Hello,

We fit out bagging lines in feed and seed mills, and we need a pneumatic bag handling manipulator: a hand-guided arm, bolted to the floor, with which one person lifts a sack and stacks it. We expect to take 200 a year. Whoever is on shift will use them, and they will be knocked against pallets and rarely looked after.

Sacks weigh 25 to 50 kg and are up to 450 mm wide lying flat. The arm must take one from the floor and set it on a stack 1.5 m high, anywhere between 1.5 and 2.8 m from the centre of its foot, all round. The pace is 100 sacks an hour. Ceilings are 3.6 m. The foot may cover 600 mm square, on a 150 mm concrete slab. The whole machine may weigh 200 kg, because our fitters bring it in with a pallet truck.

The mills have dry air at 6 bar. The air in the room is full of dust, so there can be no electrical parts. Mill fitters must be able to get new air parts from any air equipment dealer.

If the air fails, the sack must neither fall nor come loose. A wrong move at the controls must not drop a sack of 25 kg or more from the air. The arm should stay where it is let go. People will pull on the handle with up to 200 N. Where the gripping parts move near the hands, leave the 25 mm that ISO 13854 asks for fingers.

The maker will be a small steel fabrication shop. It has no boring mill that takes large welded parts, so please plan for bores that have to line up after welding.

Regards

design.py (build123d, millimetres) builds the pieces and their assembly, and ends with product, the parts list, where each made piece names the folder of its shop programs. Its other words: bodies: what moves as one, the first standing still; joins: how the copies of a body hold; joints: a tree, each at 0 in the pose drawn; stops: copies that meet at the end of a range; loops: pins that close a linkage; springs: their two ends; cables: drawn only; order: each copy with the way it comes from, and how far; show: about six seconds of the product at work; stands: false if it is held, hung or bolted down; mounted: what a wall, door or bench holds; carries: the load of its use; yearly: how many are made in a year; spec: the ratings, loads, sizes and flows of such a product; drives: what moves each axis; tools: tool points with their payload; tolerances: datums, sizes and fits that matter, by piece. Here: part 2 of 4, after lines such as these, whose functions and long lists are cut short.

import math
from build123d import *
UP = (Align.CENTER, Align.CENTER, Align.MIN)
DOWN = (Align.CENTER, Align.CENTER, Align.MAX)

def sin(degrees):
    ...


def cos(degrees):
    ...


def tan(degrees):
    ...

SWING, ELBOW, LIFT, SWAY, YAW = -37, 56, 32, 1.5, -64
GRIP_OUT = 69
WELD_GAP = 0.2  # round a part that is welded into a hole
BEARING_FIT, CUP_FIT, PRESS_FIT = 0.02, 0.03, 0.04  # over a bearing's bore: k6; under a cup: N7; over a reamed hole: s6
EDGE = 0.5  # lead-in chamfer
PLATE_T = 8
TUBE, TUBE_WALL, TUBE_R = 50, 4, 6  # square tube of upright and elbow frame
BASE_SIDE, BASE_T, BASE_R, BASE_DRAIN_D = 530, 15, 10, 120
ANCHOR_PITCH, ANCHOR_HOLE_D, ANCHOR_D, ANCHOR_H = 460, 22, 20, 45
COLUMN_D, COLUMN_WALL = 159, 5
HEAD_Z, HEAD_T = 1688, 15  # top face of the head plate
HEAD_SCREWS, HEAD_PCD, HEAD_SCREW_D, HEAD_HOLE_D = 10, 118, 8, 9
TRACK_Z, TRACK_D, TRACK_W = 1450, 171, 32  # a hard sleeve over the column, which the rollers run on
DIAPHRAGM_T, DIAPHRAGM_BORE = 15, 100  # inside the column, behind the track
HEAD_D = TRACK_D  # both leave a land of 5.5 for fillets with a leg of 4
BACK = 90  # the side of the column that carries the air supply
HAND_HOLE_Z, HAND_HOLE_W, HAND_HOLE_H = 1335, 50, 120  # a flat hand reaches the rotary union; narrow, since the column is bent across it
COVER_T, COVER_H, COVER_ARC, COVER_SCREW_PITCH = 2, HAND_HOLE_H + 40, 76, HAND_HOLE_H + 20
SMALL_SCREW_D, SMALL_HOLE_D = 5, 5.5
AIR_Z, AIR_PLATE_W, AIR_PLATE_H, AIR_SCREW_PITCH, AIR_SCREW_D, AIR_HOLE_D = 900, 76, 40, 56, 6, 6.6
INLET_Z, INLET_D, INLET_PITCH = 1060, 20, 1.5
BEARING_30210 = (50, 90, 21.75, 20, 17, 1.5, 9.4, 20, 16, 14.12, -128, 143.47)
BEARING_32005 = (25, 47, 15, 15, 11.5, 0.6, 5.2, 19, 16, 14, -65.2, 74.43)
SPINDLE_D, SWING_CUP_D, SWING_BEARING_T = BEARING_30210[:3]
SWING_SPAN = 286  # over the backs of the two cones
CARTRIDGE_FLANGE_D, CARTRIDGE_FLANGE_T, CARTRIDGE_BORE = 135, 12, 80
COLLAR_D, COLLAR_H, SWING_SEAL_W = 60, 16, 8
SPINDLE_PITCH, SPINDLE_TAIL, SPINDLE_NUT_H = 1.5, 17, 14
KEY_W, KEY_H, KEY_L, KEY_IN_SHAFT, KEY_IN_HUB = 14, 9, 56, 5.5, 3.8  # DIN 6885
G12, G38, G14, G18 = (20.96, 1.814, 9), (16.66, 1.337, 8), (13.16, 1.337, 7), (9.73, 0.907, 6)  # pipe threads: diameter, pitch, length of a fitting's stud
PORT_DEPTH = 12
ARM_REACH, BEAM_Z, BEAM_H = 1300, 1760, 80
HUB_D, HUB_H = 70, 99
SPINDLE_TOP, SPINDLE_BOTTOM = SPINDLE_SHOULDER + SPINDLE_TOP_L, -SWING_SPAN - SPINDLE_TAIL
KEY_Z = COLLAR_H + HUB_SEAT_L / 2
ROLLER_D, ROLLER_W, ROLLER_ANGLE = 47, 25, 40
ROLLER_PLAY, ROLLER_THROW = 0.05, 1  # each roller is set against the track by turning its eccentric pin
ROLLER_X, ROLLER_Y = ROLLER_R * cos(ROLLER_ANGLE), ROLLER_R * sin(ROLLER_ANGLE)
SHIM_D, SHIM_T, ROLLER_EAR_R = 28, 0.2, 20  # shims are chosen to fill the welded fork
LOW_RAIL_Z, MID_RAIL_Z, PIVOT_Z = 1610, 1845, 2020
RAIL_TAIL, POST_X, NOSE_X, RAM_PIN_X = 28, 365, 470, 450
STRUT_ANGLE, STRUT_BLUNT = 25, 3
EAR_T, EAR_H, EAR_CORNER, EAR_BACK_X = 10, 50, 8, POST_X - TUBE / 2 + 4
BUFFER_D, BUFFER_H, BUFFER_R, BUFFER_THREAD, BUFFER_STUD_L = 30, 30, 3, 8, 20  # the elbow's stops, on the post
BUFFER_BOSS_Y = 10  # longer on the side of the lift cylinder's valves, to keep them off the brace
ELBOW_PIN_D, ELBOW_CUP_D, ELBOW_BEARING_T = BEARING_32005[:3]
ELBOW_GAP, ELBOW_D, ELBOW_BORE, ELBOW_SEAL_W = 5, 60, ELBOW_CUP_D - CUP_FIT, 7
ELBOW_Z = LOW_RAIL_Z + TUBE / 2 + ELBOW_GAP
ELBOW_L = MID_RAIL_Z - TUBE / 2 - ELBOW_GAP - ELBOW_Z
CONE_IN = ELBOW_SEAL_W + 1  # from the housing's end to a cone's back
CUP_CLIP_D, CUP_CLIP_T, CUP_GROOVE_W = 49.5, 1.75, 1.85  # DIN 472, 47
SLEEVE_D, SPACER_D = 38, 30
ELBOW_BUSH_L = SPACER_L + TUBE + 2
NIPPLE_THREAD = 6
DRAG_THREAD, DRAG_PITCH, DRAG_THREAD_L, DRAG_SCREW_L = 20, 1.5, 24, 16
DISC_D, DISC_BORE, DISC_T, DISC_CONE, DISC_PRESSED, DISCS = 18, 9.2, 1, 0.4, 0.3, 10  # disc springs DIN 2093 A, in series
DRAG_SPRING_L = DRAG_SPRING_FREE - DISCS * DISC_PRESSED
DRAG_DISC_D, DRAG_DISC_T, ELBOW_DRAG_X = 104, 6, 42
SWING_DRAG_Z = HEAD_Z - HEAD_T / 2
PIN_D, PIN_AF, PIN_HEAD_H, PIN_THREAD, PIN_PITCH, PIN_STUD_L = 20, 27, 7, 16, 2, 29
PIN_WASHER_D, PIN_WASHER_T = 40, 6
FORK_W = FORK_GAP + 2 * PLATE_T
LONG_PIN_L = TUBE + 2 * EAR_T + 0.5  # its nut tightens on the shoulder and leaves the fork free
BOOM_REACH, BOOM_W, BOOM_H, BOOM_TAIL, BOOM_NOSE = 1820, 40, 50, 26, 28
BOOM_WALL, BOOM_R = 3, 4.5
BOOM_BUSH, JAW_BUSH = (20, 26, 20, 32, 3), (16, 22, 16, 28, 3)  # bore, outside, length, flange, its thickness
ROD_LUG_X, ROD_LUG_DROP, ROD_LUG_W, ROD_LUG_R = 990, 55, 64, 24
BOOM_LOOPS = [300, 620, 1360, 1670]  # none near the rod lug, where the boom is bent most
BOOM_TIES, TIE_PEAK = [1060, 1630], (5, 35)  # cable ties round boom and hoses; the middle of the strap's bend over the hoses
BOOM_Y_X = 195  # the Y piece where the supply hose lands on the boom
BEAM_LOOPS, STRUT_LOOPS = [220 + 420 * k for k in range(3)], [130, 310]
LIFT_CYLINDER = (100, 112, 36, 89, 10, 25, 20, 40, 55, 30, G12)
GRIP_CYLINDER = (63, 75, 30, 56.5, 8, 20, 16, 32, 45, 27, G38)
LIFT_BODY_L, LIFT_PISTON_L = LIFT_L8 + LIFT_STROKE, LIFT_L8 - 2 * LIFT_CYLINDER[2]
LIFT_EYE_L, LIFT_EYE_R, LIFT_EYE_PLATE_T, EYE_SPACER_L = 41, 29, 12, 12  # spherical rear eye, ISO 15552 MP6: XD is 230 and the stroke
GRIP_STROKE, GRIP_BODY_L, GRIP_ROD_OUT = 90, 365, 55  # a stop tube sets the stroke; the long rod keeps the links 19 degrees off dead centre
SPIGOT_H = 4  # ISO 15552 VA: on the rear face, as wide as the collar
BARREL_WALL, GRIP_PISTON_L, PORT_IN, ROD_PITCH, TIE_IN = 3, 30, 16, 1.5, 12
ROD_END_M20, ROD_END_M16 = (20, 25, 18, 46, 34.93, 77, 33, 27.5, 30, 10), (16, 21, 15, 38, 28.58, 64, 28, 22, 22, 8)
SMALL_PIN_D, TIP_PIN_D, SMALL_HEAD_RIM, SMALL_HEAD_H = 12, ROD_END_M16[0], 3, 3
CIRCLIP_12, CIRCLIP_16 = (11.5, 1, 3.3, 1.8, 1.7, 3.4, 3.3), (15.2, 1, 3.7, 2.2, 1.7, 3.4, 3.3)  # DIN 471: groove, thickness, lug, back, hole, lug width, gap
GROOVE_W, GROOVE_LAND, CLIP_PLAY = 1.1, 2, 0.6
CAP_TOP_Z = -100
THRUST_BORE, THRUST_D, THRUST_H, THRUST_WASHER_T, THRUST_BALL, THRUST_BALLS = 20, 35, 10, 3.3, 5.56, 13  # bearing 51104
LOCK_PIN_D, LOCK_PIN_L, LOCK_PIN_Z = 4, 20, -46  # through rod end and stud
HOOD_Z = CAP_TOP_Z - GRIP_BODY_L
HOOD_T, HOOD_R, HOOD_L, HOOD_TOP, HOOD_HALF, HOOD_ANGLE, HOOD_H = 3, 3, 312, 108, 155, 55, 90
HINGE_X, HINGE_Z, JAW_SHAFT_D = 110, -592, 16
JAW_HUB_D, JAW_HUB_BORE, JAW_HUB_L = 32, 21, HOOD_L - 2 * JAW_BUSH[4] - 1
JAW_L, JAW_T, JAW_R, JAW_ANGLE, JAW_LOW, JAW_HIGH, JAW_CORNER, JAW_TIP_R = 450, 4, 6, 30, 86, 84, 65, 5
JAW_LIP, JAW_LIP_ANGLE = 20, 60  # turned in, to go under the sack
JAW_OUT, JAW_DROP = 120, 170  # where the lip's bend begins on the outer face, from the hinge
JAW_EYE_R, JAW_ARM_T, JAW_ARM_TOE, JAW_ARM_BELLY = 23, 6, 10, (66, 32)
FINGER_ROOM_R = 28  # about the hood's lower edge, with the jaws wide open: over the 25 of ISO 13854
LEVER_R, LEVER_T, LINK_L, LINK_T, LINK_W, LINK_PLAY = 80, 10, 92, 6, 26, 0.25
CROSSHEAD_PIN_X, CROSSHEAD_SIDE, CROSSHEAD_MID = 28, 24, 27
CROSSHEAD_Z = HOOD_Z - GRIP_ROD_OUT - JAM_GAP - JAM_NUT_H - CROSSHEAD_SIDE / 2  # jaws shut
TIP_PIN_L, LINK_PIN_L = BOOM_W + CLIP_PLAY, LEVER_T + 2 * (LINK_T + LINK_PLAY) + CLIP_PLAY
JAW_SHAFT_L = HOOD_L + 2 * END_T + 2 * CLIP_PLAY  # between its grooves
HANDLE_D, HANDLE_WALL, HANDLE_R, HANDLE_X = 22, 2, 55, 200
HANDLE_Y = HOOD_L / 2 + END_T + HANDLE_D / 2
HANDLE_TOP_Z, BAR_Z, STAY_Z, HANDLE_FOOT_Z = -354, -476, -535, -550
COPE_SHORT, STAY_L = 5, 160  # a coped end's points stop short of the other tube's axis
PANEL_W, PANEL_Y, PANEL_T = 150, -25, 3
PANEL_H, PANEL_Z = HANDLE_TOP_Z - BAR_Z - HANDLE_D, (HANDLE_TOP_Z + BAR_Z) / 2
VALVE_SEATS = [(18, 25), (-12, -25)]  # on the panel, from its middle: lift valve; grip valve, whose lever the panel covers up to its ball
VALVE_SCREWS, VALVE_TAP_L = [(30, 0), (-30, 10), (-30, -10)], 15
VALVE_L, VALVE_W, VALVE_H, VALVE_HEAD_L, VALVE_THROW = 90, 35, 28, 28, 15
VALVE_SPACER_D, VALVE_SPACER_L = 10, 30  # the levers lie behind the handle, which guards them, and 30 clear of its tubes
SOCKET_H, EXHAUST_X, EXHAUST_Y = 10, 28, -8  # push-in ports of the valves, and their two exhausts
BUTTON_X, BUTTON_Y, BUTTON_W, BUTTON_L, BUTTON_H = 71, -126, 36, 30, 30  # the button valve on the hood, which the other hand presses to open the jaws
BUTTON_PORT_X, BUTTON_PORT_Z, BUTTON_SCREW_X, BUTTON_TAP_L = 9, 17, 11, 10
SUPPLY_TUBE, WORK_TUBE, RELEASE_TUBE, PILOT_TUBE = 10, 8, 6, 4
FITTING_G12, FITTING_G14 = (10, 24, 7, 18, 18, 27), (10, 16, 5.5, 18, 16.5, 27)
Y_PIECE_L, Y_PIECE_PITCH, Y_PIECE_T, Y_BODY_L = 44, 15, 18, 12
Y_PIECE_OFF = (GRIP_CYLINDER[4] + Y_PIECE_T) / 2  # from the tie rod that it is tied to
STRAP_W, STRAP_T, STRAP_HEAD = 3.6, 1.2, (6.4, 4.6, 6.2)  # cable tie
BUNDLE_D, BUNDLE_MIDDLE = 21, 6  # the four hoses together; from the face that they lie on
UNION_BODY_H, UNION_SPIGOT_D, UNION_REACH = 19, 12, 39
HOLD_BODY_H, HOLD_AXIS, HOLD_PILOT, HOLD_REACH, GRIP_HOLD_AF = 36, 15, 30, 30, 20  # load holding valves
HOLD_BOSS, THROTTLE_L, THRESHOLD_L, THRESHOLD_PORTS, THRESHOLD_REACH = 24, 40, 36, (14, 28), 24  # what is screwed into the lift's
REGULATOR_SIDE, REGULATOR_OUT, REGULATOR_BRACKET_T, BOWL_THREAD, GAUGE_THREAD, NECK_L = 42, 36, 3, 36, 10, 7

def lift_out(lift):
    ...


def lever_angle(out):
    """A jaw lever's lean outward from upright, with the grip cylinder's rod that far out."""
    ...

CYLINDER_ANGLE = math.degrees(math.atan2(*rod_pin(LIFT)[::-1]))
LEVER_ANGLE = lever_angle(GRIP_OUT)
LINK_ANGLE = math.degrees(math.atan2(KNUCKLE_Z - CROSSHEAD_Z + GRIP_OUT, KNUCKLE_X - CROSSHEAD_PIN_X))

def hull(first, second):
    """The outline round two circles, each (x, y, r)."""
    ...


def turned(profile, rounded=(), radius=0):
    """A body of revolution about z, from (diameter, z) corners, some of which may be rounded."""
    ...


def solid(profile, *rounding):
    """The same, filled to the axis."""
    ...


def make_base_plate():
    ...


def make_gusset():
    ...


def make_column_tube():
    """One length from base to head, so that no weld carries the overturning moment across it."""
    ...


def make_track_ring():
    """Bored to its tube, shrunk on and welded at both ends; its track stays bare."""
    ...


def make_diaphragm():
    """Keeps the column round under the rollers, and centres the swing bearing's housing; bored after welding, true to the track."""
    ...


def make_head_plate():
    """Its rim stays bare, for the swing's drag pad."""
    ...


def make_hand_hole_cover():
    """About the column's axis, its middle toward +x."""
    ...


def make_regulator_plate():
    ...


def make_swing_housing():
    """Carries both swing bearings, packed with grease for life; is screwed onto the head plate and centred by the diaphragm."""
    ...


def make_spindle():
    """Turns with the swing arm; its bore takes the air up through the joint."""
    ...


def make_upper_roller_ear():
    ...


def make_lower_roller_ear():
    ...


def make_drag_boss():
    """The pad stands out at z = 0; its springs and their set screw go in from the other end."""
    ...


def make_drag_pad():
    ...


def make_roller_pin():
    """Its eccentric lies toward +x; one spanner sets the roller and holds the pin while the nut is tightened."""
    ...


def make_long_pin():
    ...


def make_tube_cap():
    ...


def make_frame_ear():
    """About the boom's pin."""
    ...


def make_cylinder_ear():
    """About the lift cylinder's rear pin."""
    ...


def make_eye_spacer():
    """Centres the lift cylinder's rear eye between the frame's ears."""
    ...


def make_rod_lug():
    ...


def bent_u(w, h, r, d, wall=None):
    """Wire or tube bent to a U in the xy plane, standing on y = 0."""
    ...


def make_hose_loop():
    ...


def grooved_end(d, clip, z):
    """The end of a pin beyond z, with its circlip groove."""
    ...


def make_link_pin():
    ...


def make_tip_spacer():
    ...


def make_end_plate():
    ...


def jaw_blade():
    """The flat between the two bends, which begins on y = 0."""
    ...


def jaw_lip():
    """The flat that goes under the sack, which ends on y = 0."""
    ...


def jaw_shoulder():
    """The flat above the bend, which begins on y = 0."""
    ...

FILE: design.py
def make_jaw_plate():
    with BuildPart() as jaw:
        ends = extrude(jaw_blade(), amount=JAW_T).faces().sort_by(Axis.Y)
        for end, y, way, angle, flat in ((ends[-1], JAW_LOW, 1, JAW_ANGLE, jaw_shoulder()), (ends[0], 0, -1, JAW_LIP_ANGLE, jaw_lip())):
            bend = Axis((0, y, JAW_T + JAW_R), (way, 0, 0))
            revolve(end, axis=bend, revolution_arc=angle)
            with BuildSketch(Plane(Pos(bend.position) * Rot(way * angle, 0, 0) * Pos(0, 0, -JAW_T - JAW_R))):
                add(flat)
            extrude(amount=JAW_T)
    return jaw.part


def on_jaw(along, inward=0):
    """A point of the jaw's slanted inner face, from the hinge: along it from the bend, and inward off it."""
    x, z = JAW_OUT - JAW_T - JAW_R, JAW_LOW - JAW_DROP
    return x + (JAW_R - inward) * cos(JAW_ANGLE) - along * sin(JAW_ANGLE), z + (JAW_R - inward) * sin(JAW_ANGLE) + along * cos(JAW_ANGLE)


def make_jaw_arm():
    """Its back is hollowed where it swings up to the hood's edge."""
    skirt = Rot(0, 0, lever_angle(GRIP_STROKE) - LEVER_ANGLE) * Pos(HOOD_HALF - HOOD_T / 2 - HINGE_X, HOOD_Z - HOOD_H - HINGE_Z)
    with BuildPart() as arm:
        with BuildSketch() as outline:
            with BuildLine():
                eye = CenterArc((0, 0), JAW_EYE_R, 65, 190)
                Polyline(eye @ 1, on_jaw(*JAW_ARM_BELLY), on_jaw(6, JAW_ARM_TOE), on_jaw(6), on_jaw(JAW_HIGH), eye @ 0)
            make_face()
            with Locations(skirt):
                Circle(FINGER_ROOM_R, mode=Mode.SUBTRACT)
            fillet(outline.vertices().sort_by_distance(skirt.position)[:2], 8)
            fillet(outline.vertices().sort_by_distance((*on_jaw(*JAW_ARM_BELLY), 0))[0], 20)
            Circle((JAW_HUB_D + WELD_GAP) / 2, mode=Mode.SUBTRACT)
        extrude(amount=JAW_ARM_T)
    return arm.part


def make_jaw_lever():
    with BuildPart() as lever:
        with BuildSketch():
            add(hull((0, 0, JAW_EYE_R), (LEVER_R, 0, LINK_W / 2)))
            Circle((JAW_HUB_D + WELD_GAP) / 2, mode=Mode.SUBTRACT)
            with Locations((LEVER_R, 0)):
                Circle(SMALL_PIN_D / 2, mode=Mode.SUBTRACT)
        extrude(amount=LEVER_T)
    return lever.part


def make_jaw_hub():
    with BuildPart() as hub:
        Cylinder(JAW_HUB_D / 2, JAW_HUB_L, align=UP)
        Hole(JAW_HUB_BORE / 2)
        with Locations((0, 0, 0), (0, 0, JAW_HUB_L)):
            Cylinder(JAW_BUSH[1] / 2, 2 * JAW_BUSH[2], mode=Mode.SUBTRACT)
        rims = hub.edges().filter_by(GeomType.CIRCLE).group_by(Axis.Z)
        chamfer(rims[0] + rims[-1], EDGE)
    return hub.part


def make_jaw_shaft():
    end = grooved_end(JAW_SHAFT_D, CIRCLIP_16, JAW_SHAFT_L / 2)
    return solid([*[(d, -z) for d, z in end[::-1]], *end])


def make_link():
    with BuildPart() as link:
        with BuildSketch():
            with Locations((LINK_L / 2, 0)):
                SlotCenterToCenter(LINK_L, LINK_W)
                with GridLocations(LINK_L, 0, 2, 1):
                    Circle(SMALL_PIN_D / 2, mode=Mode.SUBTRACT)
        extrude(amount=LINK_T)
    return link.part


def make_crosshead():
    """Screws onto the grip cylinder's rod along y; the links lie on both sides of its tongues."""
    with BuildPart() as crosshead:
        with BuildSketch():
            RectangleRounded(2 * CROSSHEAD_PIN_X + CROSSHEAD_SIDE, CROSSHEAD_SIDE, CROSSHEAD_SIDE / 2 - 1)
            with GridLocations(2 * CROSSHEAD_PIN_X, 0, 2, 1):
                Circle(SMALL_PIN_D / 2, mode=Mode.SUBTRACT)
        extrude(amount=LEVER_T / 2, both=True)
        Box(CROSSHEAD_MID, CROSSHEAD_SIDE, CROSSHEAD_SIDE)
        Cylinder(GRIP_CYLINDER[6] / 2, CROSSHEAD_SIDE, rotation=(90, 0, 0), mode=Mode.SUBTRACT)
    return crosshead.part


def make_handle():
    return bent_u(2 * HANDLE_Y, HANDLE_TOP_Z - HANDLE_FOOT_Z, HANDLE_R, HANDLE_D, HANDLE_WALL)


def coped_tube(end, posts):
    """Handle tube along x, coped to upright tubes whose axes stand at posts."""
    with BuildPart() as tube:
        with BuildSketch(Plane.YZ.offset(COPE_SHORT)):
            Circle(HANDLE_D / 2)
            Circle(HANDLE_D / 2 - HANDLE_WALL, mode=Mode.SUBTRACT)
        extrude(amount=end - COPE_SHORT)
        with Locations(*[(x, 0, 0) for x in posts]):
            Cylinder(HANDLE_D / 2, 2 * HANDLE_D, mode=Mode.SUBTRACT)
    return tube.part


def make_handle_bar():
    return coped_tube(2 * HANDLE_Y - COPE_SHORT, [0, 2 * HANDLE_Y])


def make_handle_stay():
    return coped_tube(STAY_L, [0])


PANEL_HOLES = [(x + dx, y + dy) for x, y in VALVE_SEATS for dx, dy in VALVE_SCREWS]


def make_valve_panel():
    with BuildPart() as panel:
        with BuildSketch():
            RectangleRounded(PANEL_W, PANEL_H, 2)
            with Locations(*PANEL_HOLES):
                Circle(SMALL_HOLE_D / 2, mode=Mode.SUBTRACT)
        extrude(amount=PANEL_T)
    return panel.part


# ---------------------------------------------------------------- bought: fasteners
def socket_screw(d, length, head, key):
    """ISO 4762."""
    with BuildPart() as screw:
        Cylinder(head / 2, d, align=UP)
        chamfer(screw.edges().group_by(Axis.Z)[-1], d / 10)
        Cylinder(d / 2, length, align=DOWN)
        with BuildSketch(Plane.XY.offset(d)):
            RegularPolygon(key / 2, 6, major_radius=False)
        extrude(amount=-0.55 * d, mode=Mode.SUBTRACT)
    return screw.part


def button_screw(d, length, head, key):
    """ISO 7380."""
    high = 0.55 * d
    with BuildPart() as screw:
        with BuildSketch(Plane.XZ):
            with BuildLine():
                Polyline((0.35 * d, high), (0, high), (0, -length), (d / 2, -length), (d / 2, 0), (head / 2, 0), (head / 2, 0.15 * high))
                RadiusArc((head / 2, 0.15 * high), (0.35 * d, high), -0.6 * head)
            make_face()
        revolve(axis=Axis.Z)
        with BuildSketch(Plane.XY.offset(high)):
            RegularPolygon(key / 2, 6, major_radius=False)
        extrude(amount=-0.6 * high, mode=Mode.SUBTRACT)
    return screw.part


def make_drag_screw():
    """DIN 913, its flat point on z = 0."""
    with BuildPart() as screw:
        Cylinder(DRAG_THREAD / 2, DRAG_SCREW_L, align=UP)
        chamfer(screw.edges().filter_by(GeomType.CIRCLE), 1)
        with BuildSketch(Plane.XY.offset(DRAG_SCREW_L)):
            RegularPolygon(DRAG_THREAD / 4, 6, major_radius=False)
        extrude(amount=-DRAG_SCREW_L / 2, mode=Mode.SUBTRACT)
    return screw.part


def make_drag_spring():
    return washer(DISC_BORE, DISC_D, DRAG_SPRING_L)


def hex_nut(d, flats, high, collar=0):
    """With a collar: the nylon insert of ISO 7040."""
    corner = flats / cos(30)
    bevel = (corner - flats) / 2 * tan(30)
    with BuildPart() as nut:
        with BuildSketch():
            RegularPolygon(flats / 2, 6, major_radius=False)
        extrude(amount=high)
        add(turned([(0, 0), (flats - 0.2, 0), (corner + 0.2, bevel), (corner + 0.2, high - bevel), (flats - 0.2, high), (0, high)]), mode=Mode.INTERSECT)
        if collar:
            with Locations((0, 0, high)):
                Cone(0.47 * flats, 0.4 * flats, collar, align=UP)
        Hole(d / 2)
    return nut.part


def washer(bore, outside, thick):
    with BuildPart() as disc:
        Cylinder(outside / 2, thick, align=UP)
        Hole(bore / 2)
    return disc.part


def make_anchor_stud():
    """Only what stands above the floor"""
    with BuildPart() as stud:
        Cylinder(ANCHOR_D / 2, ANCHOR_H, align=UP)
        chamfer(stud.edges().group_by(Axis.Z)[-1], 1.5)
    return stud.part


def make_spindle_lock_nut():
    """The sizes of KM10, but thicker."""
    with BuildPart() as nut:
        add(turned([(SPINDLE_D, 0), (61, 0), (70, 3), (70, SPINDLE_NUT_H), (SPINDLE_D, SPINDLE_NUT_H)]))
        with PolarLocations(35, 4):
            Box(5, 6, SPINDLE_NUT_H, align=UP, mode=Mode.SUBTRACT)
    return nut.part


def make_key():
    with BuildPart() as key:
        with BuildSketch():
            SlotOverall(KEY_L, KEY_W)
        extrude(amount=KEY_H)
        chamfer(key.faces().sort_by(Axis.Z)[0].edges() + key.faces().sort_by(Axis.Z)[-1].edges(), EDGE)
    return key.part


def spring_pin(d, length):
    """ISO 8752, as it sits in its hole, from z = 0 down."""
    with BuildPart() as pin:
        Cylinder(d / 2, length, align=DOWN)
        chamfer(pin.edges().filter_by(GeomType.CIRCLE), d / 10)
        Hole(0.3 * d)
        Box(0.12 * d, d, length, align=(Align.CENTER, Align.MAX, Align.MAX), mode=Mode.SUBTRACT)
    return pin.part


def circlip(groove, thick, lug, back, hole, wide, gap):
    inner, across = groove / 2, (gap + wide) / 2
    with BuildPart() as clip:
        with BuildSketch():
            with Locations((0, 0.2 * back)):
                Circle(inner + 0.8 * back)
            with Locations((-across, -0.6 * inner), (across, -0.6 * inner)):
                Rectangle(wide, inner + lug, align=(Align.CENTER, Align.MAX))
            Circle(inner + lug, mode=Mode.INTERSECT)
            Circle(inner, mode=Mode.SUBTRACT)
            Rectangle(gap, inner + 2 * lug, align=(Align.CENTER, Align.MAX), mode=Mode.SUBTRACT)
            down = math.sqrt((inner + lug - hole) ** 2 - across**2)
            with Locations((-across, -down), (across, -down)):
                Circle(hole / 2, mode=Mode.SUBTRACT)
        extrude(amount=thick)
    return clip.part


def make_cup_circlip():
    outer, back, lug, hole, gap = CUP_CLIP_D / 2, 4.4, 6.4, 2.5, 7.3
    with BuildPart() as clip:
        with BuildSketch():
            Circle(outer)
            with Locations((0, -0.2 * back)):
                Circle(outer - 0.8 * back, mode=Mode.SUBTRACT)
            with Locations((0, -outer)):
                Rectangle(gap + 4 * hole, 2 * lug)
                Rectangle(gap, 2 * lug, mode=Mode.SUBTRACT)
                with Locations((0, lug - hole)), GridLocations(gap + 2 * hole, 0, 2, 1):
                    Circle(hole / 2, mode=Mode.SUBTRACT)
            Circle(outer, mode=Mode.INTERSECT)
        extrude(amount=CUP_CLIP_T)
    return clip.part


# ---------------------------------------------------------------- bought: bearings and seals
def taper_cup(bore, outside, width, cone_w, cup_w, corner, roller, count, angle, lean, apex, along):
    with BuildPart() as cup:
        Cylinder(outside / 2, cup_w, align=UP)
        fillet(cup.edges().filter_by(GeomType.CIRCLE).sort_by(Axis.Z)[0], corner)
        Cone(0.04 - apex * tan(angle), 0.04 + (cup_w - apex) * tan(angle), cup_w, align=UP, mode=Mode.SUBTRACT)
    return cup.part


def taper_cone(bore, outside, width, cone_w, cup_w, corner, roller, count, angle, lean, apex, along):
    """Inner ring, rollers and cage."""
    half, long = angle - lean, 0.68 * cone_w
    low, high = width - 0.87 * cone_w, width - 0.19 * cone_w
    d_low, d_high = (2 * (z - apex) * tan(lean - half) + 0.1 for z in (low, high))
    cage, flare = (bore + outside) / 4 + 0.2 * roller, 0.41 * cone_w * tan(lean)
    with BuildPart() as cone:
        with Locations((0, 0, (low + high) / 2)):
            Cone(cage - flare, cage + flare, 0.82 * cone_w)
            Cone(cage - flare - 0.12 * roller, cage + flare - 0.12 * roller, 0.82 * cone_w, mode=Mode.SUBTRACT)
        with Locations(*[Rot(0, 0, 360 * k / count) * Pos(0, 0, apex) * Rot(0, lean, 0) * Pos(0, 0, along) for k in range(count)]):
            Cone((along - long / 2) * tan(half), (along + long / 2) * tan(half), long)
        add(turned([(bore, width - cone_w), (d_low + 0.24 * roller, width - cone_w), (d_low + 0.24 * roller, low), (d_low, low), (d_high, high),
                    (d_high + 0.7 * roller, high), (d_high + 0.7 * roller, width), (bore + 2 * corner, width), (bore, width - corner)]))
    return cone.part


def shaft_seal(shaft, outside, w):
    """Air side on z = 0, the lip as it sits on the shaft."""
    case = [(0.93, 0), (1, 0.1), (1, 0.9), (0.93, 1), (0.76, 1), (0.72, 0.95), (0.72, 0.28)]
    lip = [(0.3, 0.28), (0.25, 0.42), (0.3, 0.56), (0.4, 0.62), (0.4, 0.76), (0.3, 0.95), (0.23, 0.95), (0, 0.72), (0.205, 0.28), (0.22, 0)]
    return turned([*[(shaft + a * (outside - shaft), b * w) for a, b in case], *[(shaft + 2 * a * w, b * w) for a, b in lip]])


def flanged_bush(bore, outside, length, flange, thick):
    """The flange's underside on z = 0."""
    with BuildPart() as bush:
        Cylinder(flange / 2, thick, align=UP)
        Cylinder(outside / 2, length - thick, align=DOWN)
        Hole(bore / 2)
        rims = bush.edges().filter_by(GeomType.CIRCLE).group_by(Axis.Z)
        chamfer(rims[0] + rims[-1], EDGE)
    return bush.part


def make_track_roller_core():
    """NUTR20: inner ring and side washers."""
    return turned([(PIN_D, 0), (35, 0), (35, 3), (28, 3), (28, ROLLER_W - 3), (35, ROLLER_W - 3), (35, ROLLER_W), (PIN_D, ROLLER_W)])


def make_track_roller_tyre():
    half = [(28.06, 3.05), (35.4, 3.05), (35.4, 0.5), (ROLLER_D - 2, 0.5), (ROLLER_D, 1.5)]
    return turned([*half, *[(d, ROLLER_W - z) for d, z in half[::-1]]])


def make_thrust_housing_ring():
    with BuildPart() as race:
        add(washer(THRUST_BORE + 1, THRUST_D, THRUST_WASHER_T))
        with Locations((0, 0, THRUST_H / 2 + 0.02 * THRUST_BALL - 0.02)):
            Torus((THRUST_BORE + THRUST_D) / 4, 0.52 * THRUST_BALL, mode=Mode.SUBTRACT)
    return race.part


def make_thrust_shaft_ring():
    """The shaft washer with its caged balls."""
    track = (THRUST_BORE + THRUST_D) / 4
    with BuildPart() as race:
        with Locations((0, 0, THRUST_H / 2)):
            Cylinder(track + 0.58 * THRUST_BALL, 0.35 * THRUST_BALL)
            Cylinder(track - 0.58 * THRUST_BALL, THRUST_H, mode=Mode.SUBTRACT)
            with PolarLocations(track, THRUST_BALLS):
                Sphere(THRUST_BALL / 2)
        add(washer(THRUST_BORE, THRUST_D - 0.2, THRUST_WASHER_T))
    return race.part


def rod_end_eye(bore, ball_w, eye_w, eye, ball, length, thread_l, neck, flats, hexagon):
    """The ball's centre at the origin, its bore along y, the shank down."""
    with BuildPart() as body:
        Cylinder(eye / 2, eye_w, rotation=(90, 0, 0))
        fillet(body.edges().filter_by(GeomType.CIRCLE), 0.15 * eye_w)
        with Locations((0, 0, -length)):
            Cylinder(neck / 2, length - (ball + eye) / 4, align=UP)
        with Locations(*[(0, k * (eye_w + neck) / 2, 0) for k in (-1, 1)]):
            Box(neck, neck, 1.2 * eye, mode=Mode.SUBTRACT)  # the shank is as flat as the eye next to it
        with BuildSketch(Plane.XY.offset(-length)):
            RegularPolygon(flats / 2, 6, major_radius=False)
        extrude(amount=hexagon)
        with Locations((0, 0, -length)):
            Cylinder(bore / 2, thread_l, align=UP, mode=Mode.SUBTRACT)
        Sphere(ball / 2 + 0.03, mode=Mode.SUBTRACT)
    return body.part


def rod_end_ball(bore, ball_w, eye_w, eye, ball, *shank):
    with BuildPart() as body:
        Sphere(ball / 2)
        Box(ball, ball_w, ball, mode=Mode.INTERSECT)
        Cylinder(bore / 2, ball_w, rotation=(90, 0, 0), mode=Mode.SUBTRACT)
    return body.part


def make_hanger_rod_end():
    """Faced until it comes tight in line with the swivel stud's tooth; then cross-drilled with the stud, for the pin that locks the two."""
    with BuildPart() as body:
        add(rod_end_eye(*ROD_END_M16))
        with Locations((0, 0, LOCK_PIN_Z)):
            Cylinder(LOCK_PIN_D / 2, ROD_END_M16[3], rotation=(0, 90, 0), mode=Mode.SUBTRACT)
    return body.part


def make_grease_nipple():
    """DIN 71412 A."""
    with BuildPart() as nipple:
        add(turned([(2.5, -5.5), (NIPPLE_THREAD, -5.5), (NIPPLE_THREAD, 3), (4.9, 4.4), (4.9, 5.8), (6.5, 6.8), (6.5, 7.9), (3.2, 10.5), (0, 10.5), (0, 3), (2.5, 3)]))
        with BuildSketch():
            RegularPolygon(3.5, 6, major_radius=False)
            Circle(1.25, mode=Mode.SUBTRACT)
        extrude(amount=3)
    return nipple.part


def make_buffer():
    """Bonded to a plate with a stud, which seats on z = 0."""
    with BuildPart() as buffer:
        Cylinder(BUFFER_D / 2, BUFFER_H, align=UP)
        fillet(buffer.edges().group_by(Axis.Z)[-1], BUFFER_R)
        Cylinder(BUFFER_THREAD / 2, BUFFER_STUD_L, align=DOWN)
    return buffer.part


def make_handle_plug():
    with BuildPart() as plug:
        Cylinder(HANDLE_D / 2, 3, align=UP)
        fillet(plug.edges().group_by(Axis.Z)[-1], 2)
        Cylinder((HANDLE_D + PRESS_FIT) / 2 - HANDLE_WALL, 11, align=DOWN)
        Cylinder(HANDLE_D / 2 - 2 * HANDLE_WALL, 11, align=DOWN, mode=Mode.SUBTRACT)
    return plug.part


def make_hose_gland():
    with BuildPart() as gland:
        add(threaded_stud((INLET_D, INLET_PITCH, 9), 24, 5))
        add(turned([(0, 5), (20, 5), (20, 9), (23, 9), (23, 20), (16, 26), (0, 26)]))
        Hole(SUPPLY_TUBE / 2 + 0.1)
    return gland.part


# ---------------------------------------------------------------- bought: air cylinders; the rear face on z = 0, the rod along +z, the ports toward +x
def cylinder_cap(sizes, front, tapped):
    """The outer face on z = 0, the barrel toward +z."""
    bore, side, length, pitch, tie, rod, thread, thread_l, collar, collar_l, port = sizes
    with BuildPart() as cap:
        with BuildSketch():
            RectangleRounded(side, side, side / 10)
        extrude(amount=length)
        if front:
            Cylinder(collar / 2, collar_l, align=DOWN)
            Hole(rod / 2 + 0.05)
        else:
            Cylinder(collar / 2, SPIGOT_H, align=DOWN)
        with Locations((0, 0, length)):
            with GridLocations(pitch, pitch, 2, 2):
                Cylinder(tie / 2, TIE_IN + 1, align=DOWN, mode=Mode.SUBTRACT)
        with GridLocations(pitch, pitch, 2, 2):
            if tapped:
                Cylinder(tie / 2, 16, align=UP, mode=Mode.SUBTRACT)
            elif front:
                add(hex_nut(tie / 2, 1.5 * tie, 0.6 * tie).moved(Pos(0, 0, -0.6 * tie)))  # tie rod nuts
        with Locations(Location((side / 2, 0, PORT_IN), (0, 90, 0))):
            Cylinder(port[0] / 2, PORT_DEPTH, align=DOWN, mode=Mode.SUBTRACT)
            Cylinder(4, side / 2 - 0.3 * bore + 4, align=DOWN, mode=Mode.SUBTRACT)
            with Locations((0, 0.24 * side, 0)):
                Cylinder(3, 2, align=DOWN, mode=Mode.SUBTRACT)  # cushion screw
        with Locations((0.3 * bore, 0, PORT_IN)):
            Cylinder(3, length, align=UP, mode=Mode.SUBTRACT)  # the air's way to the barrel
    return cap.part


def cylinder_barrel(sizes, body_l, stroke, piston_l):
    """What stroke and piston leave of it holds a stop tube."""
    bore, length = sizes[0], body_l - 2 * sizes[2]
    with BuildPart() as barrel:
        Cylinder(bore / 2 + BARREL_WALL, length, align=UP)
        Cylinder(bore / 2, stroke + piston_l, align=UP, mode=Mode.SUBTRACT)
        Hole(bore / 2 - 1.5)
    return barrel.part


def tie_length(sizes, body_l):
    return body_l - 2 * (sizes[2] - TIE_IN)


def cylinder_tie_rod(sizes, body_l):
    with BuildPart() as rod:
        Cylinder(sizes[4] / 2, tie_length(sizes, body_l), align=UP)
    return rod.part


def cylinder_rod(sizes, shoulder, piston_l):
    """Piston, with its seal and wear band, and rod, drawn in; the rod's shoulder lies at that z."""
    bore, start, rod, thread, thread_l = sizes[0], sizes[2], sizes[5], sizes[6], sizes[7]
    with BuildPart() as piston:
        with Locations((0, 0, start)):
            Cylinder(bore / 2 - 0.6, piston_l, align=UP)
            Cylinder(rod / 2, shoulder - start, align=UP)
        with Locations(*[(0, 0, start + piston_l * k / 4) for k in (1, 2, 3)]):
            Cylinder(bore / 2 - 0.05, 6)
        with Locations((0, 0, shoulder)):
            with GridLocations(2 * (rod - 3), 0, 2, 1):
                Box(rod - 3, rod, 8, align=DOWN, mode=Mode.SUBTRACT)  # spanner flats
            Cylinder(thread / 2, thread_l, align=UP)
        chamfer(piston.edges().group_by(Axis.Z)[-1], 1)
    return piston.part


def make_lift_rear_cap():
    """With its spherical eye, whose pin lies along x."""
    eye_w, ball = ROD_END_M20[2], ROD_END_M20[4]
    with BuildPart() as cap:
        add(cylinder_cap(LIFT_CYLINDER, False, False))
        with BuildSketch(Plane.YZ):
            with Locations((0, -LIFT_EYE_L)):
                Circle(LIFT_EYE_R)
                Rectangle(2 * LIFT_EYE_R, LIFT_EYE_L, align=(Align.CENTER, Align.MIN))
        extrude(amount=eye_w / 2, both=True)
        with Locations((0, 0, -LIFT_EYE_L)):
            Sphere(ball / 2 + 0.03, mode=Mode.SUBTRACT)
        with BuildSketch():
            RectangleRounded(LIFT_CYLINDER[1] - 6, LIFT_CYLINDER[1] - 6, 9)
        extrude(amount=-LIFT_EYE_PLATE_T)
    return cap.part


# ---------------------------------------------------------------- bought: valves and fittings
def threaded_stud(port, flats, high):
    """The pipe thread and hexagon of a fitting, seated on z = 0."""
    with BuildPart() as stud:
        with BuildSketch():
            RegularPolygon(flats / 2, 6, major_radius=False)
        extrude(amount=high)
        Cylinder(port[0] / 2, port[2], align=DOWN)
    return stud.part


def tube_socket(tube, length):
    """A push-in socket with its release collar, its mouth at z = length."""
    outside = 1.4 * tube + 3
    return turned([(tube + 0.2, 0), (outside, 0), (outside, length - 3), (tube + 2, length - 3), (tube + 2, length - 2), (tube + 4, length - 2), (tube + 4, length), (tube + 0.2, length)])


def elbow_fitting(port, tube, flats, high, body, axis, reach):
    """The tube goes in from +x."""
    with BuildPart() as fitting:
        add(threaded_stud(port, flats, high))
        Cylinder(body / 2, axis + body / 2 + 0.5, align=UP)
        fillet(fitting.edges().group_by(Axis.Z)[-1], body / 4)
        with Locations(Location((0, 0, axis), (0, 90, 0))):
            add(tube_socket(tube, reach))
            Cylinder(tube / 2 + 0.1, reach, align=UP, mode=Mode.SUBTRACT)
        with Locations((0, 0, axis)):
            Cylinder(0.35 * tube, axis + port[2], align=DOWN, mode=Mode.SUBTRACT)
    return fitting.part


def make_no_load_valve():
    """A relief valve in the lift valve's exhaust; it blows off through the holes in its cap."""
    with BuildPart() as valve:
        add(threaded_stud(G18, 14, 5))
        Cylinder(6.5, 24, align=UP)
        Cylinder(3, 30, align=UP)  # setting screw
        with Locations((0, 0, 12)):
            Cylinder(2, 14, rotation=(90, 0, 0), mode=Mode.SUBTRACT)
            Cylinder(3, 12 + G18[2], align=DOWN, mode=Mode.SUBTRACT)
    return valve.part


def make_lift_throttle():
    """A straight fitting with a needle that meters the air on its way in."""
    with BuildPart() as throttle:
        add(threaded_stud(G14, 17, 6))
        Cylinder(8, THROTTLE_L - SOCKET_H, align=UP)
        with Locations((0, 0, THROTTLE_L - SOCKET_H)):
            add(tube_socket(WORK_TUBE, SOCKET_H))
        with Locations(Location((0, 0, THROTTLE_L / 2), (90, 0, 0))):
            Cylinder(3.5, 20, align=UP)
        Hole(0.35 * WORK_TUBE)
    return throttle.part


def make_union_body():
    """Screws into the spindle, and turns with it."""
    with BuildPart() as body:
        add(threaded_stud(G12, *FITTING_G12[1:3]))
        Cylinder(10, UNION_BODY_H, align=UP)
        Cylinder(UNION_SPIGOT_D / 2 + 0.03, UNION_BODY_H, align=UP, mode=Mode.SUBTRACT)
        Hole(0.35 * SUPPLY_TUBE)
    return body.part


def make_union_socket():
    """Stands still with the hose in the column."""
    with BuildPart() as socket:
        with Locations((0, 0, UNION_BODY_H)):
            Cylinder(UNION_SPIGOT_D / 2, UNION_BODY_H, align=DOWN)
            add(tube_socket(SUPPLY_TUBE, UNION_REACH - UNION_BODY_H))
        Hole(0.35 * SUPPLY_TUBE)
    return socket.part


def y_piece(stem, *legs):
    """One tube at z = 0 from above, two below."""
    socket_l = (Y_PIECE_L - Y_BODY_L) / 2
    with BuildPart() as piece:
        with BuildSketch(Plane.XY.offset(-socket_l)):
            SlotCenterToCenter(Y_PIECE_PITCH, Y_PIECE_T)
        extrude(amount=-Y_BODY_L)
        with Locations((0, 0, -socket_l)):
            add(tube_socket(stem, socket_l))
        for k, tube in zip((-1, 1), legs):
            with Locations(Location((k * Y_PIECE_PITCH / 2, 0, socket_l - Y_PIECE_L), (180, 0, 0))):
                add(tube_socket(tube, socket_l))
    return piece.part


def tie_outline(over):
    """Round a Y piece's body and the tie rod on its +y side."""
    with BuildSketch() as outline:
        SlotCenterToCenter(Y_PIECE_PITCH, Y_PIECE_T + 2 * over)
        for k in (-1, 1):
            add(hull((k * Y_PIECE_PITCH / 2, 0, Y_PIECE_T / 2 + over), (0, Y_PIECE_OFF, GRIP_CYLINDER[4] / 2 + over)))
    return outline.sketch


def cable_tie(outline, back):
    """A strap on what outline(over) gives; its head stands that far toward -y."""
    with BuildPart() as tie:
        with BuildSketch():
            add(outline(STRAP_T))
            add(outline(0), mode=Mode.SUBTRACT)
        extrude(amount=STRAP_W / 2, both=True)
        with Locations((0, -back, 0)):
            Box(*STRAP_HEAD, align=(Align.CENTER, Align.MAX, Align.CENTER))
    return tie.part


def boom_outline(over):
    """Round the boom and the hoses that lie on its -y side."""
    x, y = BOOM_W / 2 - BOOM_R, BOOM_H / 2 - BOOM_R
    with BuildSketch() as outline:
        Polygon((x, y), (-x, y), (-x, -y), (-TIE_PEAK[0], -TIE_PEAK[1]), (TIE_PEAK[0], -TIE_PEAK[1]), (x, -y), align=None)
        offset(amount=BOOM_R + over)
    return outline.sketch


def boom_y_outline(over):
    """Round the boom and the Y piece that lies on its -y side."""
    x, y, lying = BOOM_W / 2 - BOOM_R, BOOM_H / 2 - BOOM_R, (BOOM_H + Y_PIECE_T) / 2
    with BuildSketch() as outline:
        RectangleRounded(BOOM_W + 2 * over, BOOM_H + 2 * over, BOOM_R + over)
        with Locations((0, -lying)):
            SlotCenterToCenter(Y_PIECE_PITCH, Y_PIECE_T + 2 * over)
        for k in (-1, 1):
            add(hull((k * Y_PIECE_PITCH / 2, -lying, Y_PIECE_T / 2 + over), (k * x, -y, BOOM_R + over)))
    return outline.sketch


def bundle_outline(over):
    with BuildSketch() as outline:
        Circle(BUNDLE_D / 2 + over)
    return outline.sketch


def make_silencer():
    """Its needle damps the boom's bounce."""
    with BuildPart() as silencer:
        add(threaded_stud(G12, 24, 5))
        with Locations((0, 0, 5)):
            Cone(10, 8, 12, align=UP)
            Cylinder(3.5, 20, align=UP)
    return silencer.part


def holding_valve(port, flats, *sockets):
    """A banjo on a cylinder's port; its tubes, each (size, z), go in from +x."""
    with BuildPart() as valve:
        add(threaded_stud(port, flats, 6))
        Cylinder(flats / 2, HOLD_BODY_H, align=UP)
        Cylinder(5, HOLD_BODY_H + 6, align=UP)  # throttle screw, with the button that lets trapped air out
        for tube, z in sockets:
            with Locations(Location((0, 0, z), (0, 90, 0))):
                add(tube_socket(tube, HOLD_REACH))
    return valve.part


def make_grip_holding_valve():
    return holding_valve(G38, GRIP_HOLD_AF, (WORK_TUBE, HOLD_AXIS), (PILOT_TUBE, HOLD_PILOT))


HOLD_INLET = Pos(HOLD_BOSS, 0, HOLD_AXIS) * Rot(0, 90, 0)
HOLD_GAUGE = Pos(0, HOLD_BOSS, HOLD_AXIS) * Rot(-90, 0, 0)

HOLD_PORTS = ((HOLD_INLET, G14), (HOLD_GAUGE, G18))


def make_load_holding_valve():
    """Its gauge port opens on the cylinder's side of the check."""
    with BuildPart() as valve:
        add(holding_valve(G12, FITTING_G12[1], (PILOT_TUBE, HOLD_PILOT)))
        for place, port in HOLD_PORTS:
            with Locations(place):
                Cylinder(10, HOLD_BOSS, align=DOWN)
                Cylinder(port[0] / 2, port[2] + 2, align=DOWN, mode=Mode.SUBTRACT)
    return valve.part


def make_threshold_valve():
    """Senses through its stud; its inlet and outlet, toward +x, are sealed off from that air."""
    with BuildPart() as valve:
        add(threaded_stud(G18, 14, 5))
        with Locations((0, 0, 5)):
            Cylinder(10, THRESHOLD_L - 5, align=UP)
            Cylinder(4, THRESHOLD_L, align=UP)  # setting screw
        with Locations(*[Location((0, 0, z), (0, 90, 0)) for z in THRESHOLD_PORTS]):
            add(tube_socket(RELEASE_TUBE, THRESHOLD_REACH))
    return valve.part


# The ports of the valves on the panel: tube, x, y
LIFT_PORTS = {"P": (WORK_TUBE, 0, -8), "up": (WORK_TUBE, -12, 8), "down": (PILOT_TUBE, 12, 8)}
GRIP_PORTS = {"P": (WORK_TUBE, 12, 8), "landed": (RELEASE_TUBE, -12, 8), "shut": (WORK_TUBE, 12, -8), "open": (WORK_TUBE, -12, -8)}
NO_LOAD_PORT = Pos(-EXHAUST_X, EXHAUST_Y, -VALVE_H) * Rot(180, 0, 0)  # the exhaust of the lift valve's port "up"
VALVE_PIVOT = Pos((VALVE_L + VALVE_HEAD_L) / 2, 0, -VALVE_H / 2)
LIFT_LEVER, GRIP_LEVER = (VALVE_PIVOT * Rot(turn, 0, 0) * Rot(0, 90, 0) for turn in (90, 0))  # up and down; fore and aft


def hand_valve(ports, lever, *silenced):
    """Mounting face on z = 0, ports toward -z, the lever's head toward +x; silenced: the sides whose exhaust has a silencer."""
    with BuildPart() as valve:
        with Locations((VALVE_HEAD_L / 2, 0, 0)):
            Box(VALVE_L + VALVE_HEAD_L, VALVE_W, VALVE_H, align=DOWN)
        chamfer(valve.edges().filter_by(Axis.X), 1.5)
        with Locations(*VALVE_SCREWS):
            Cylinder(SMALL_SCREW_D / 2, VALVE_TAP_L, align=DOWN, mode=Mode.SUBTRACT)
        for tube, x, y in ports.values():
            with Locations(Location((x, y, -VALVE_H), (180, 0, 0))):
                add(tube_socket(tube, SOCKET_H))
        with Locations(*[(k * EXHAUST_X, EXHAUST_Y, -VALVE_H) for k in silenced]):
            Cone(4, 6, 8, align=DOWN)
        with BuildSketch(Plane(lever * Rot(90, 0, 0))):  # the lever's seat and its gate
            Circle(8.05)
            with PolarLocations(0, 3, -VALVE_THROW, 2 * VALVE_THROW, endpoint=True):
                Rectangle(7, VALVE_H, align=(Align.CENTER, Align.MIN))
        extrude(amount=6.05, both=True, mode=Mode.SUBTRACT)
    return valve.part


def make_lift_valve():
    with BuildPart() as valve:
        add(hand_valve(LIFT_PORTS, LIFT_LEVER, 1))
        with Locations(NO_LOAD_PORT):
            Cylinder(G18[0] / 2, G18[2] + 2, align=DOWN, mode=Mode.SUBTRACT)
    return valve.part


def make_grip_valve():
    return hand_valve(GRIP_PORTS, GRIP_LEVER, -1, 1)


def make_lift_valve_lever():
    with BuildPart() as lever:
        Cylinder(8, 12, rotation=(90, 0, 0))
        add(solid([(7, 0), (7, 50), (10, 50), (14, 76), (10, 80)]))
    return lever.part


def make_grip_valve_lever():
    """Shorter, and with a ball, so that the hand tells it from the other."""
    with BuildPart() as lever:
        Cylinder(8, 12, rotation=(90, 0, 0))
        Cylinder(3.5, 34, align=UP)
        with Locations((0, 0, 34)):
            Sphere(8)
    return lever.part


def make_button_valve():
    """Mounting face on z = 0, the button toward -y, outlet and inlet toward +y, the exhaust's silencer on top."""
    with BuildPart() as valve:
        Box(BUTTON_W, BUTTON_L, BUTTON_H, align=UP)
        chamfer(valve.edges().filter_by(Axis.Y), 1.5)
        with Locations(Location((0, -BUTTON_L / 2, BUTTON_PORT_Z), (90, 0, 0))):
            Cylinder(9, 12, align=UP)
        for k in (-1, 1):
            with Locations(Location((k * BUTTON_PORT_X, BUTTON_L / 2, BUTTON_PORT_Z), (-90, 0, 0))):
                add(tube_socket(WORK_TUBE, SOCKET_H))
        with Locations((0, 0, BUTTON_H)):
            Cone(6, 4, 8, align=UP)
        with Locations(*[(k * BUTTON_SCREW_X, 0, 0) for k in (-1, 1)]):
            Cylinder(SMALL_SCREW_D / 2, BUTTON_TAP_L, align=UP, mode=Mode.SUBTRACT)
    return valve.part


def make_regulator_body():
    """Its bracket on z = 0, y up; the air goes from -x to +x."""
    with BuildPart() as body:
        with BuildSketch():
            RectangleRounded(AIR_PLATE_W, AIR_PLATE_H, 4)
            with GridLocations(AIR_SCREW_PITCH, 0, 2, 1):
                Circle(AIR_HOLE_D / 2, mode=Mode.SUBTRACT)
        extrude(amount=REGULATOR_BRACKET_T)
        Box(20, 30, REGULATOR_OUT, align=UP)
        with Locations((0, 0, REGULATOR_OUT)):
            Box(REGULATOR_SIDE, REGULATOR_SIDE, REGULATOR_SIDE)
        with BuildSketch(Plane.XZ.offset(-REGULATOR_SIDE / 2)):  # bonnet and knob
            with Locations((0, REGULATOR_OUT)):
                Circle(16)
        extrude(amount=-50)
        with Locations(*[Location((k * REGULATOR_SIDE / 2, 0, REGULATOR_OUT), (0, 90, 0)) for k in (-1, 1)]):
            Cylinder(G14[0] / 2, 2 * PORT_DEPTH, mode=Mode.SUBTRACT)
        with Locations(Location((0, -REGULATOR_SIDE / 2, REGULATOR_OUT), (90, 0, 0))):
            Cylinder(BOWL_THREAD / 2, 2 * (NECK_L + 1), mode=Mode.SUBTRACT)
        with Locations((0, 0, REGULATOR_OUT + REGULATOR_SIDE / 2)):
            Cylinder(GAUGE_THREAD / 2, 2 * (NECK_L + 1), mode=Mode.SUBTRACT)
    return body.part


def make_filter_bowl():
    return turned([(BOWL_THREAD, -NECK_L), (BOWL_THREAD, 0), (40, 0), (40, 60), (28, 72), (8, 72), (8, 84), (0, 84), (0, 69), (26, 69), (31, 59), (31, -NECK_L)])


def make_gauge():
    return turned([(0, -NECK_L), (GAUGE_THREAD, -NECK_L), (GAUGE_THREAD, 0), (14, 0), (14, 4), (39, 4), (39, 22), (36, 22), (36, 20), (0, 20)])


def make_shut_off_valve():
    """A sleeve valve with its inlet check and the plug for the shop's air line."""
    with BuildPart() as valve:
        add(threaded_stud(G14, 17, 6))
        add(turned([(0, 6), (16, 6), (16, 10), (25, 10), (25, 30), (16, 30), (16, 38), (12, 38), (12, 44), (9.5, 45), (9.5, 48), (12, 49), (12, 52), (10, 58), (0, 58)]))
        Hole(3.5)
    return valve.part


# ---------------------------------------------------------------- where the links stand
COLUMN = Location()
HEAD = Pos(0, 0, HEAD_Z)
REAR = Rot(0, 0, BACK)
ARM = Rot(0, 0, SWING)
KNUCKLE = ARM * Pos(ARM_REACH, 0, 0)
FRAME = KNUCKLE * Rot(0, 0, ELBOW)
STRUT = FRAME * Pos(-TUBE / 2, 0, MID_RAIL_Z + TUBE / 2) * Rot(0, -STRUT_ANGLE, 0)
BOOM = FRAME * Pos(NOSE_X, 0, PIVOT_Z) * Rot(0, -LIFT, 0)
RAM_PIN = FRAME * Pos(RAM_PIN_X, 0, LOW_RAIL_Z)
RAM = RAM_PIN * Rot(0, 90 - CYLINDER_ANGLE, 0) * Rot(0, 0, 90) * Pos(0, 0, LIFT_EYE_L)  # its ports lie on the far side
RAM_ROD = RAM * Pos(0, 0, lift_out(LIFT))
ROD_PIN = BOOM * Pos(ROD_LUG_X, 0, -ROD_LUG_DROP)
TIP = BOOM * Pos(BOOM_REACH, 0, 0)
HANGER = TIP * Rot(0, LIFT + SWAY, 0)
GRIPPER = HANGER * Rot(0, 0, YAW)
FLIP = Rot(180, 0, 0)
SIDE = Rot(90, 0, 0)  # z toward -y, y up
ALONG = Rot(0, 90, 0)  # z toward +x
GRIP = GRIPPER * Pos(0, 0, CAP_TOP_Z) * FLIP
CROSSHEAD = GRIPPER * Pos(0, 0, CROSSHEAD_Z - GRIP_OUT)
HALVES = [GRIPPER, GRIPPER * Rot(0, 0, 180)]
JAWS = [half * Pos(HINGE_X, 0, HINGE_Z) for half in HALVES]
LINKS = [half * Pos(CROSSHEAD_PIN_X, 0, CROSSHEAD_Z - GRIP_OUT) * Rot(0, -LINK_ANGLE, 0) for half in HALVES]
LINK_PINS = [link * Pos(x, LINK_PIN_L / 2 - CLIP_PLAY / 2, 0) * SIDE for link in LINKS for x in (0, LINK_L)]
FACING = Location(Plane((0, 0, 0), (0, 1, 0), (1, 0, 0)))  # x toward +y, y up, z toward +x
PANEL = GRIPPER * Pos(HANDLE_X - PANEL_T / 2, PANEL_Y, PANEL_Z) * FACING
HANDLE_ENDS = [*[Pos(HANDLE_X, k * HANDLE_Y, HANDLE_FOOT_Z) * FLIP for k in (1, -1)], *[Pos(HANDLE_X - STAY_L, k * HANDLE_Y, STAY_Z) * Rot(0, -90, 0) for k in (1, -1)]]
VALVES = [PANEL * Pos(x, y, -VALVE_SPACER_L) for x, y in VALVE_SEATS]
BUTTON_VALVE = GRIPPER * Pos(BUTTON_X, BUTTON_Y, HOOD_Z)
ROLLER_FORKS = [ARM * Pos(ROLLER_X, k * ROLLER_Y, TRACK_Z) for k in (1, -1)]
ECCENTRICS = [fork * Rot(0, 0, k * (ROLLER_ANGLE + 90)) for k, fork in zip((1, -1), ROLLER_FORKS)]  # in the middle of their range
ROLLERS = [place * Pos(ROLLER_THROW, 0, 0) for place in ECCENTRICS]
DRAGS = [ARM * Pos(HEAD_D / 2, 0, SWING_DRAG_Z) * ALONG, FRAME * Pos(ELBOW_DRAG_X, 0, ELBOW_Z) * FLIP]
ANCHORS = GridLocations(ANCHOR_PITCH, ANCHOR_PITCH, 2, 2).locations
AIR_PLATE = REAR * Pos(COLUMN_D / 2, 0, AIR_Z) * FACING
REGULATOR = AIR_PLATE * Pos(0, 0, PLATE_T + REGULATOR_OUT)
REGULATOR_INLET = REGULATOR * Pos(-REGULATOR_SIDE / 2, 0, 0) * Rot(0, -90, 0)
REGULATOR_OUTLET = REGULATOR * Pos(REGULATOR_SIDE / 2, 0, 0) * ALONG * Rot(0, 0, 90)
SPINDLE_INLET = ARM * HEAD * Pos(0, 0, SPINDLE_BOTTOM) * FLIP
SPINDLE_OUTLET = ARM * HEAD * Pos(0, 0, SPINDLE_TOP)
HOLD_VALVE = RAM * Pos(LIFT_CYLINDER[1] / 2, 0, PORT_IN) * ALONG * Rot(0, 0, 110)
LIFT_THROTTLE, THRESHOLD_VALVE = HOLD_VALVE * HOLD_INLET, HOLD_VALVE * HOLD_GAUGE
OPEN_PORT = GRIP * Pos(GRIP_CYLINDER[1] / 2, 0, PORT_IN) * ALONG * Rot(0, 0, 160)
SHUT_PORT = GRIP * Pos(GRIP_CYLINDER[1] / 2, 0, GRIP_BODY_L - PORT_IN) * ALONG * Rot(0, 0, -15)
Y_PIECES = [GRIPPER * Pos(GRIP_CYLINDER[3] / 2 + Y_PIECE_OFF, k * GRIP_CYLINDER[3] / 2, z) * Rot(0, 0, 90) for k, z in ((1, -180), (-1, -215), (1, -300))]
SUPPLY_Y, RELEASE_Y, PILOT_Y = Y_PIECES
BOOM_Y = BOOM * Pos(BOOM_Y_X, 0, (BOOM_H + Y_PIECE_T) / 2) * FACING  # its legs point back to the pivot
BUNDLE = GRIPPER * Pos(50, 48, -130) * Rot(0, 0, 60) * Rot(0, 130, 0)  # where the hoses arrive; they run along x
HAND_HOLE = REAR * Pos(0, 0, HAND_HOLE_Z)
BUFFER_BOSS = FRAME * Pos(POST_X, BUFFER_BOSS_Y, BEAM_Z)
SWING_BEARINGS = [HEAD * Pos(0, 0, -SWING_BEARING_T), HEAD * Pos(0, 0, SWING_BEARING_T - SWING_SPAN) * FLIP]
ELBOW_ENDS = [Pos(0, 0, ELBOW_Z + ELBOW_L), Pos(0, 0, ELBOW_Z) * FLIP]  # z points out of the housing
# Each pin from its head's face
FORKS = [*ROLLERS, ROD_PIN * SIDE]
SHORT_PINS = [fork * Pos(0, 0, FORK_W / 2) for fork in (*ECCENTRICS, FORKS[-1])]
LONG_PINS = [pin * SIDE * Pos(0, 0, TUBE / 2 + EAR_T) for pin in (BOOM, RAM_PIN)]
PIN_SEATS = [*[pin * Pos(0, 0, -FORK_W) * FLIP for pin in SHORT_PINS], *[pin * Pos(0, 0, -LONG_PIN_L) * FLIP for pin in LONG_PINS],
             FRAME * Pos(0, 0, ELBOW_Z + CONE_IN - ELBOW_BUSH_L) * FLIP]
TIP_PIN = TIP * Pos(0, -BOOM_W / 2, 0) * Rot(-90, 0, 0)
LOOPS = [*[ARM * Pos(x, 0, BEAM_Z + BEAM_H / 2) for x in BEAM_LOOPS], *[STRUT * Pos(x, 0, 0) for x in STRUT_LOOPS], *[BOOM * Pos(x, 0, BOOM_H / 2) for x in BOOM_LOOPS]]


def square(pitch):
    return GridLocations(pitch, pitch, 2, 2).locations


def roller_ears(z):
    """The left and the right ear whose underside lies at z."""
    return ROLLER_FORKS[0] * Pos(0, 0, z), ROLLER_FORKS[1] * Pos(0, 0, z + PLATE_T) * FLIP


if __name__ == "__main__":
    gusset, eye_spacer, frame_ear, tube_cap, hose_loop = make_gusset(), make_eye_spacer(), make_frame_ear(), make_tube_cap(), make_hose_loop()
    upper_ear, lower_ear, cylinder_ear = make_upper_roller_ear(), make_lower_roller_ear(), make_cylinder_ear()
    drag_boss, drag_pad, drag_spring, drag_screw = make_drag_boss(), make_drag_pad(), make_drag_spring(), make_drag_screw()
    roller_pin, long_pin, link_pin, rod_lug, tip_spacer = make_roller_pin(), make_long_pin(), make_link_pin(), make_rod_lug(), make_tip_spacer()
    end_plate, stay, link = make_end_plate(), make_handle_stay(), make_link()
    jaw_plate, jaw_arm, jaw_lever, jaw_hub, jaw_shaft = make_jaw_plate(), make_jaw_arm(), make_jaw_lever(), make_jaw_hub(), make_jaw_shaft()
    swing_cup, swing_cone, elbow_cup, elbow_cone = taper_cup(*BEARING_30210), taper_cone(*BEARING_30210), taper_cup(*BEARING_32005), taper_cone(*BEARING_32005)
    anchor, anchor_washer, anchor_nut = make_anchor_stud(), washer(21, 37, 3), hex_nut(20, 30, 18)
    shim, pin_washer = washer(PIN_D, SHIM_D, SHIM_T), washer(PIN_THREAD + 1, PIN_WASHER_D, PIN_WASHER_T)
    pin_nut, clip_12, clip_16 = hex_nut(16, 24, 14.8, 4.8), circlip(*CIRCLIP_12), circlip(*CIRCLIP_16)
    head_screw, regulator_screw, cylinder_screw = socket_screw(8, 25, 13, 6), socket_screw(6, 10, 10, 5), socket_screw(8, 20, 13, 6)
    swivel_screw, valve_screw, cover_screw = button_screw(8, 20, 14, 5), button_screw(5, 45, 9.5, 3), button_screw(5, 8, 9.5, 3)
    hood_screw = button_screw(5, 10, 9.5, 3)
    elbow_seal, boom_bush, jaw_bush = shaft_seal(SPACER_D, ELBOW_CUP_D, ELBOW_SEAL_W), flanged_bush(*BOOM_BUSH), flanged_bush(*JAW_BUSH)
    roller_core, roller_tyre = make_track_roller_core(), make_track_roller_tyre()
    cup_clip, handle_plug, buffer = make_cup_circlip(), make_handle_plug(), make_buffer()
    y_tie, boom_tie = cable_tie(tie_outline, Y_PIECE_T / 2), cable_tie(boom_outline, TIE_PEAK[1] + BOOM_R)
    grip_holding_valve, valve_spacer = make_grip_holding_valve(), washer(SMALL_SCREW_D + 0.3, VALVE_SPACER_D, VALVE_SPACER_L)
    lift_tie, grip_tie = cylinder_tie_rod(LIFT_CYLINDER, LIFT_BODY_L), cylinder_tie_rod(GRIP_CYLINDER, GRIP_BODY_L)
    assembly = Compound(children=[
        COLUMN * make_base_plate(),  # Base plate-1
        REAR * Pos(0, 0, BASE_T) * make_column_tube(),  # Column tube-1
        *[place * Pos(0, PLATE_T / 2, BASE_T) * SIDE * gusset for place in PolarLocations(COLUMN_D / 2, 4, 45).locations],  # Gusset
        Pos(0, 0, TRACK_Z - TRACK_W / 2) * make_track_ring(),  # Track ring-1
        Pos(0, 0, TRACK_Z - DIAPHRAGM_T / 2) * make_diaphragm(),  # Diaphragm-1
        HEAD * Pos(0, 0, -HEAD_T) * make_head_plate(),  # Head plate-1
        HAND_HOLE * make_hand_hole_cover(),  # Hand hole cover-1
        *[HAND_HOLE * Pos(COLUMN_D / 2 + COVER_T, 0, k * COVER_SCREW_PITCH / 2) * ALONG * cover_screw for k in (-1, 1)],  # Cover screw
        AIR_PLATE * make_regulator_plate(),  # Regulator plate-1
        *[place * anchor for place in ANCHORS],  # Anchor stud
        *[place * Pos(0, 0, BASE_T) * anchor_washer for place in ANCHORS],  # Anchor washer
        *[place * Pos(0, 0, BASE_T + 3) * anchor_nut for place in ANCHORS],  # Anchor nut
        AIR_PLATE * Pos(0, 0, PLATE_T) * make_regulator_body(),  # Filter regulator-1
        REGULATOR * Pos(0, -REGULATOR_SIDE / 2, 0) * SIDE * make_filter_bowl(),  # Filter bowl-1
        REGULATOR * Pos(0, 0, REGULATOR_SIDE / 2) * make_gauge(),  # Pressure gauge-1
        *[AIR_PLATE * Pos(k * AIR_SCREW_PITCH / 2, 0, PLATE_T + REGULATOR_BRACKET_T) * regulator_screw for k in (-1, 1)],  # Regulator screw
        REGULATOR_INLET * make_shut_off_valve(),  # Shut-off valve-1
        REGULATOR_OUTLET * elbow_fitting(G14, *FITTING_G14),  # Regulator elbow-1
        REAR * Pos(COLUMN_D / 2, 0, INLET_Z) * ALONG * make_hose_gland(),  # Hose gland-1
        HEAD * make_swing_housing(),  # Swing bearing housing-1
        *[HEAD * Pos(0, 0, CARTRIDGE_FLANGE_T) * place * head_screw for place in PolarLocations(HEAD_PCD / 2, HEAD_SCREWS).locations],  # Housing screw
        *[place * swing_cup for place in SWING_BEARINGS],  # Swing bearing cup
        *[place * swing_cone for place in SWING_BEARINGS],  # Swing bearing cone
        HEAD * Pos(0, 0, CARTRIDGE_FLANGE_T) * FLIP * shaft_seal(COLLAR_D, SWING_CUP_D, SWING_SEAL_W),  # Swing seal-1
        ARM * HEAD * make_spindle(),  # Spindle-1
        ARM * HEAD * Pos(0, 0, -SWING_SPAN) * FLIP * make_spindle_lock_nut(),  # Spindle lock nut-1
        ARM * HEAD * Pos(SPINDLE_D / 2 - KEY_IN_SHAFT, 0, KEY_Z) * ALONG * make_key(),  # Key-1
        ARM * HEAD * Pos(0, 0, COLLAR_H + HUB_H) * washer(31, 56, 4),  # Hub washer-1
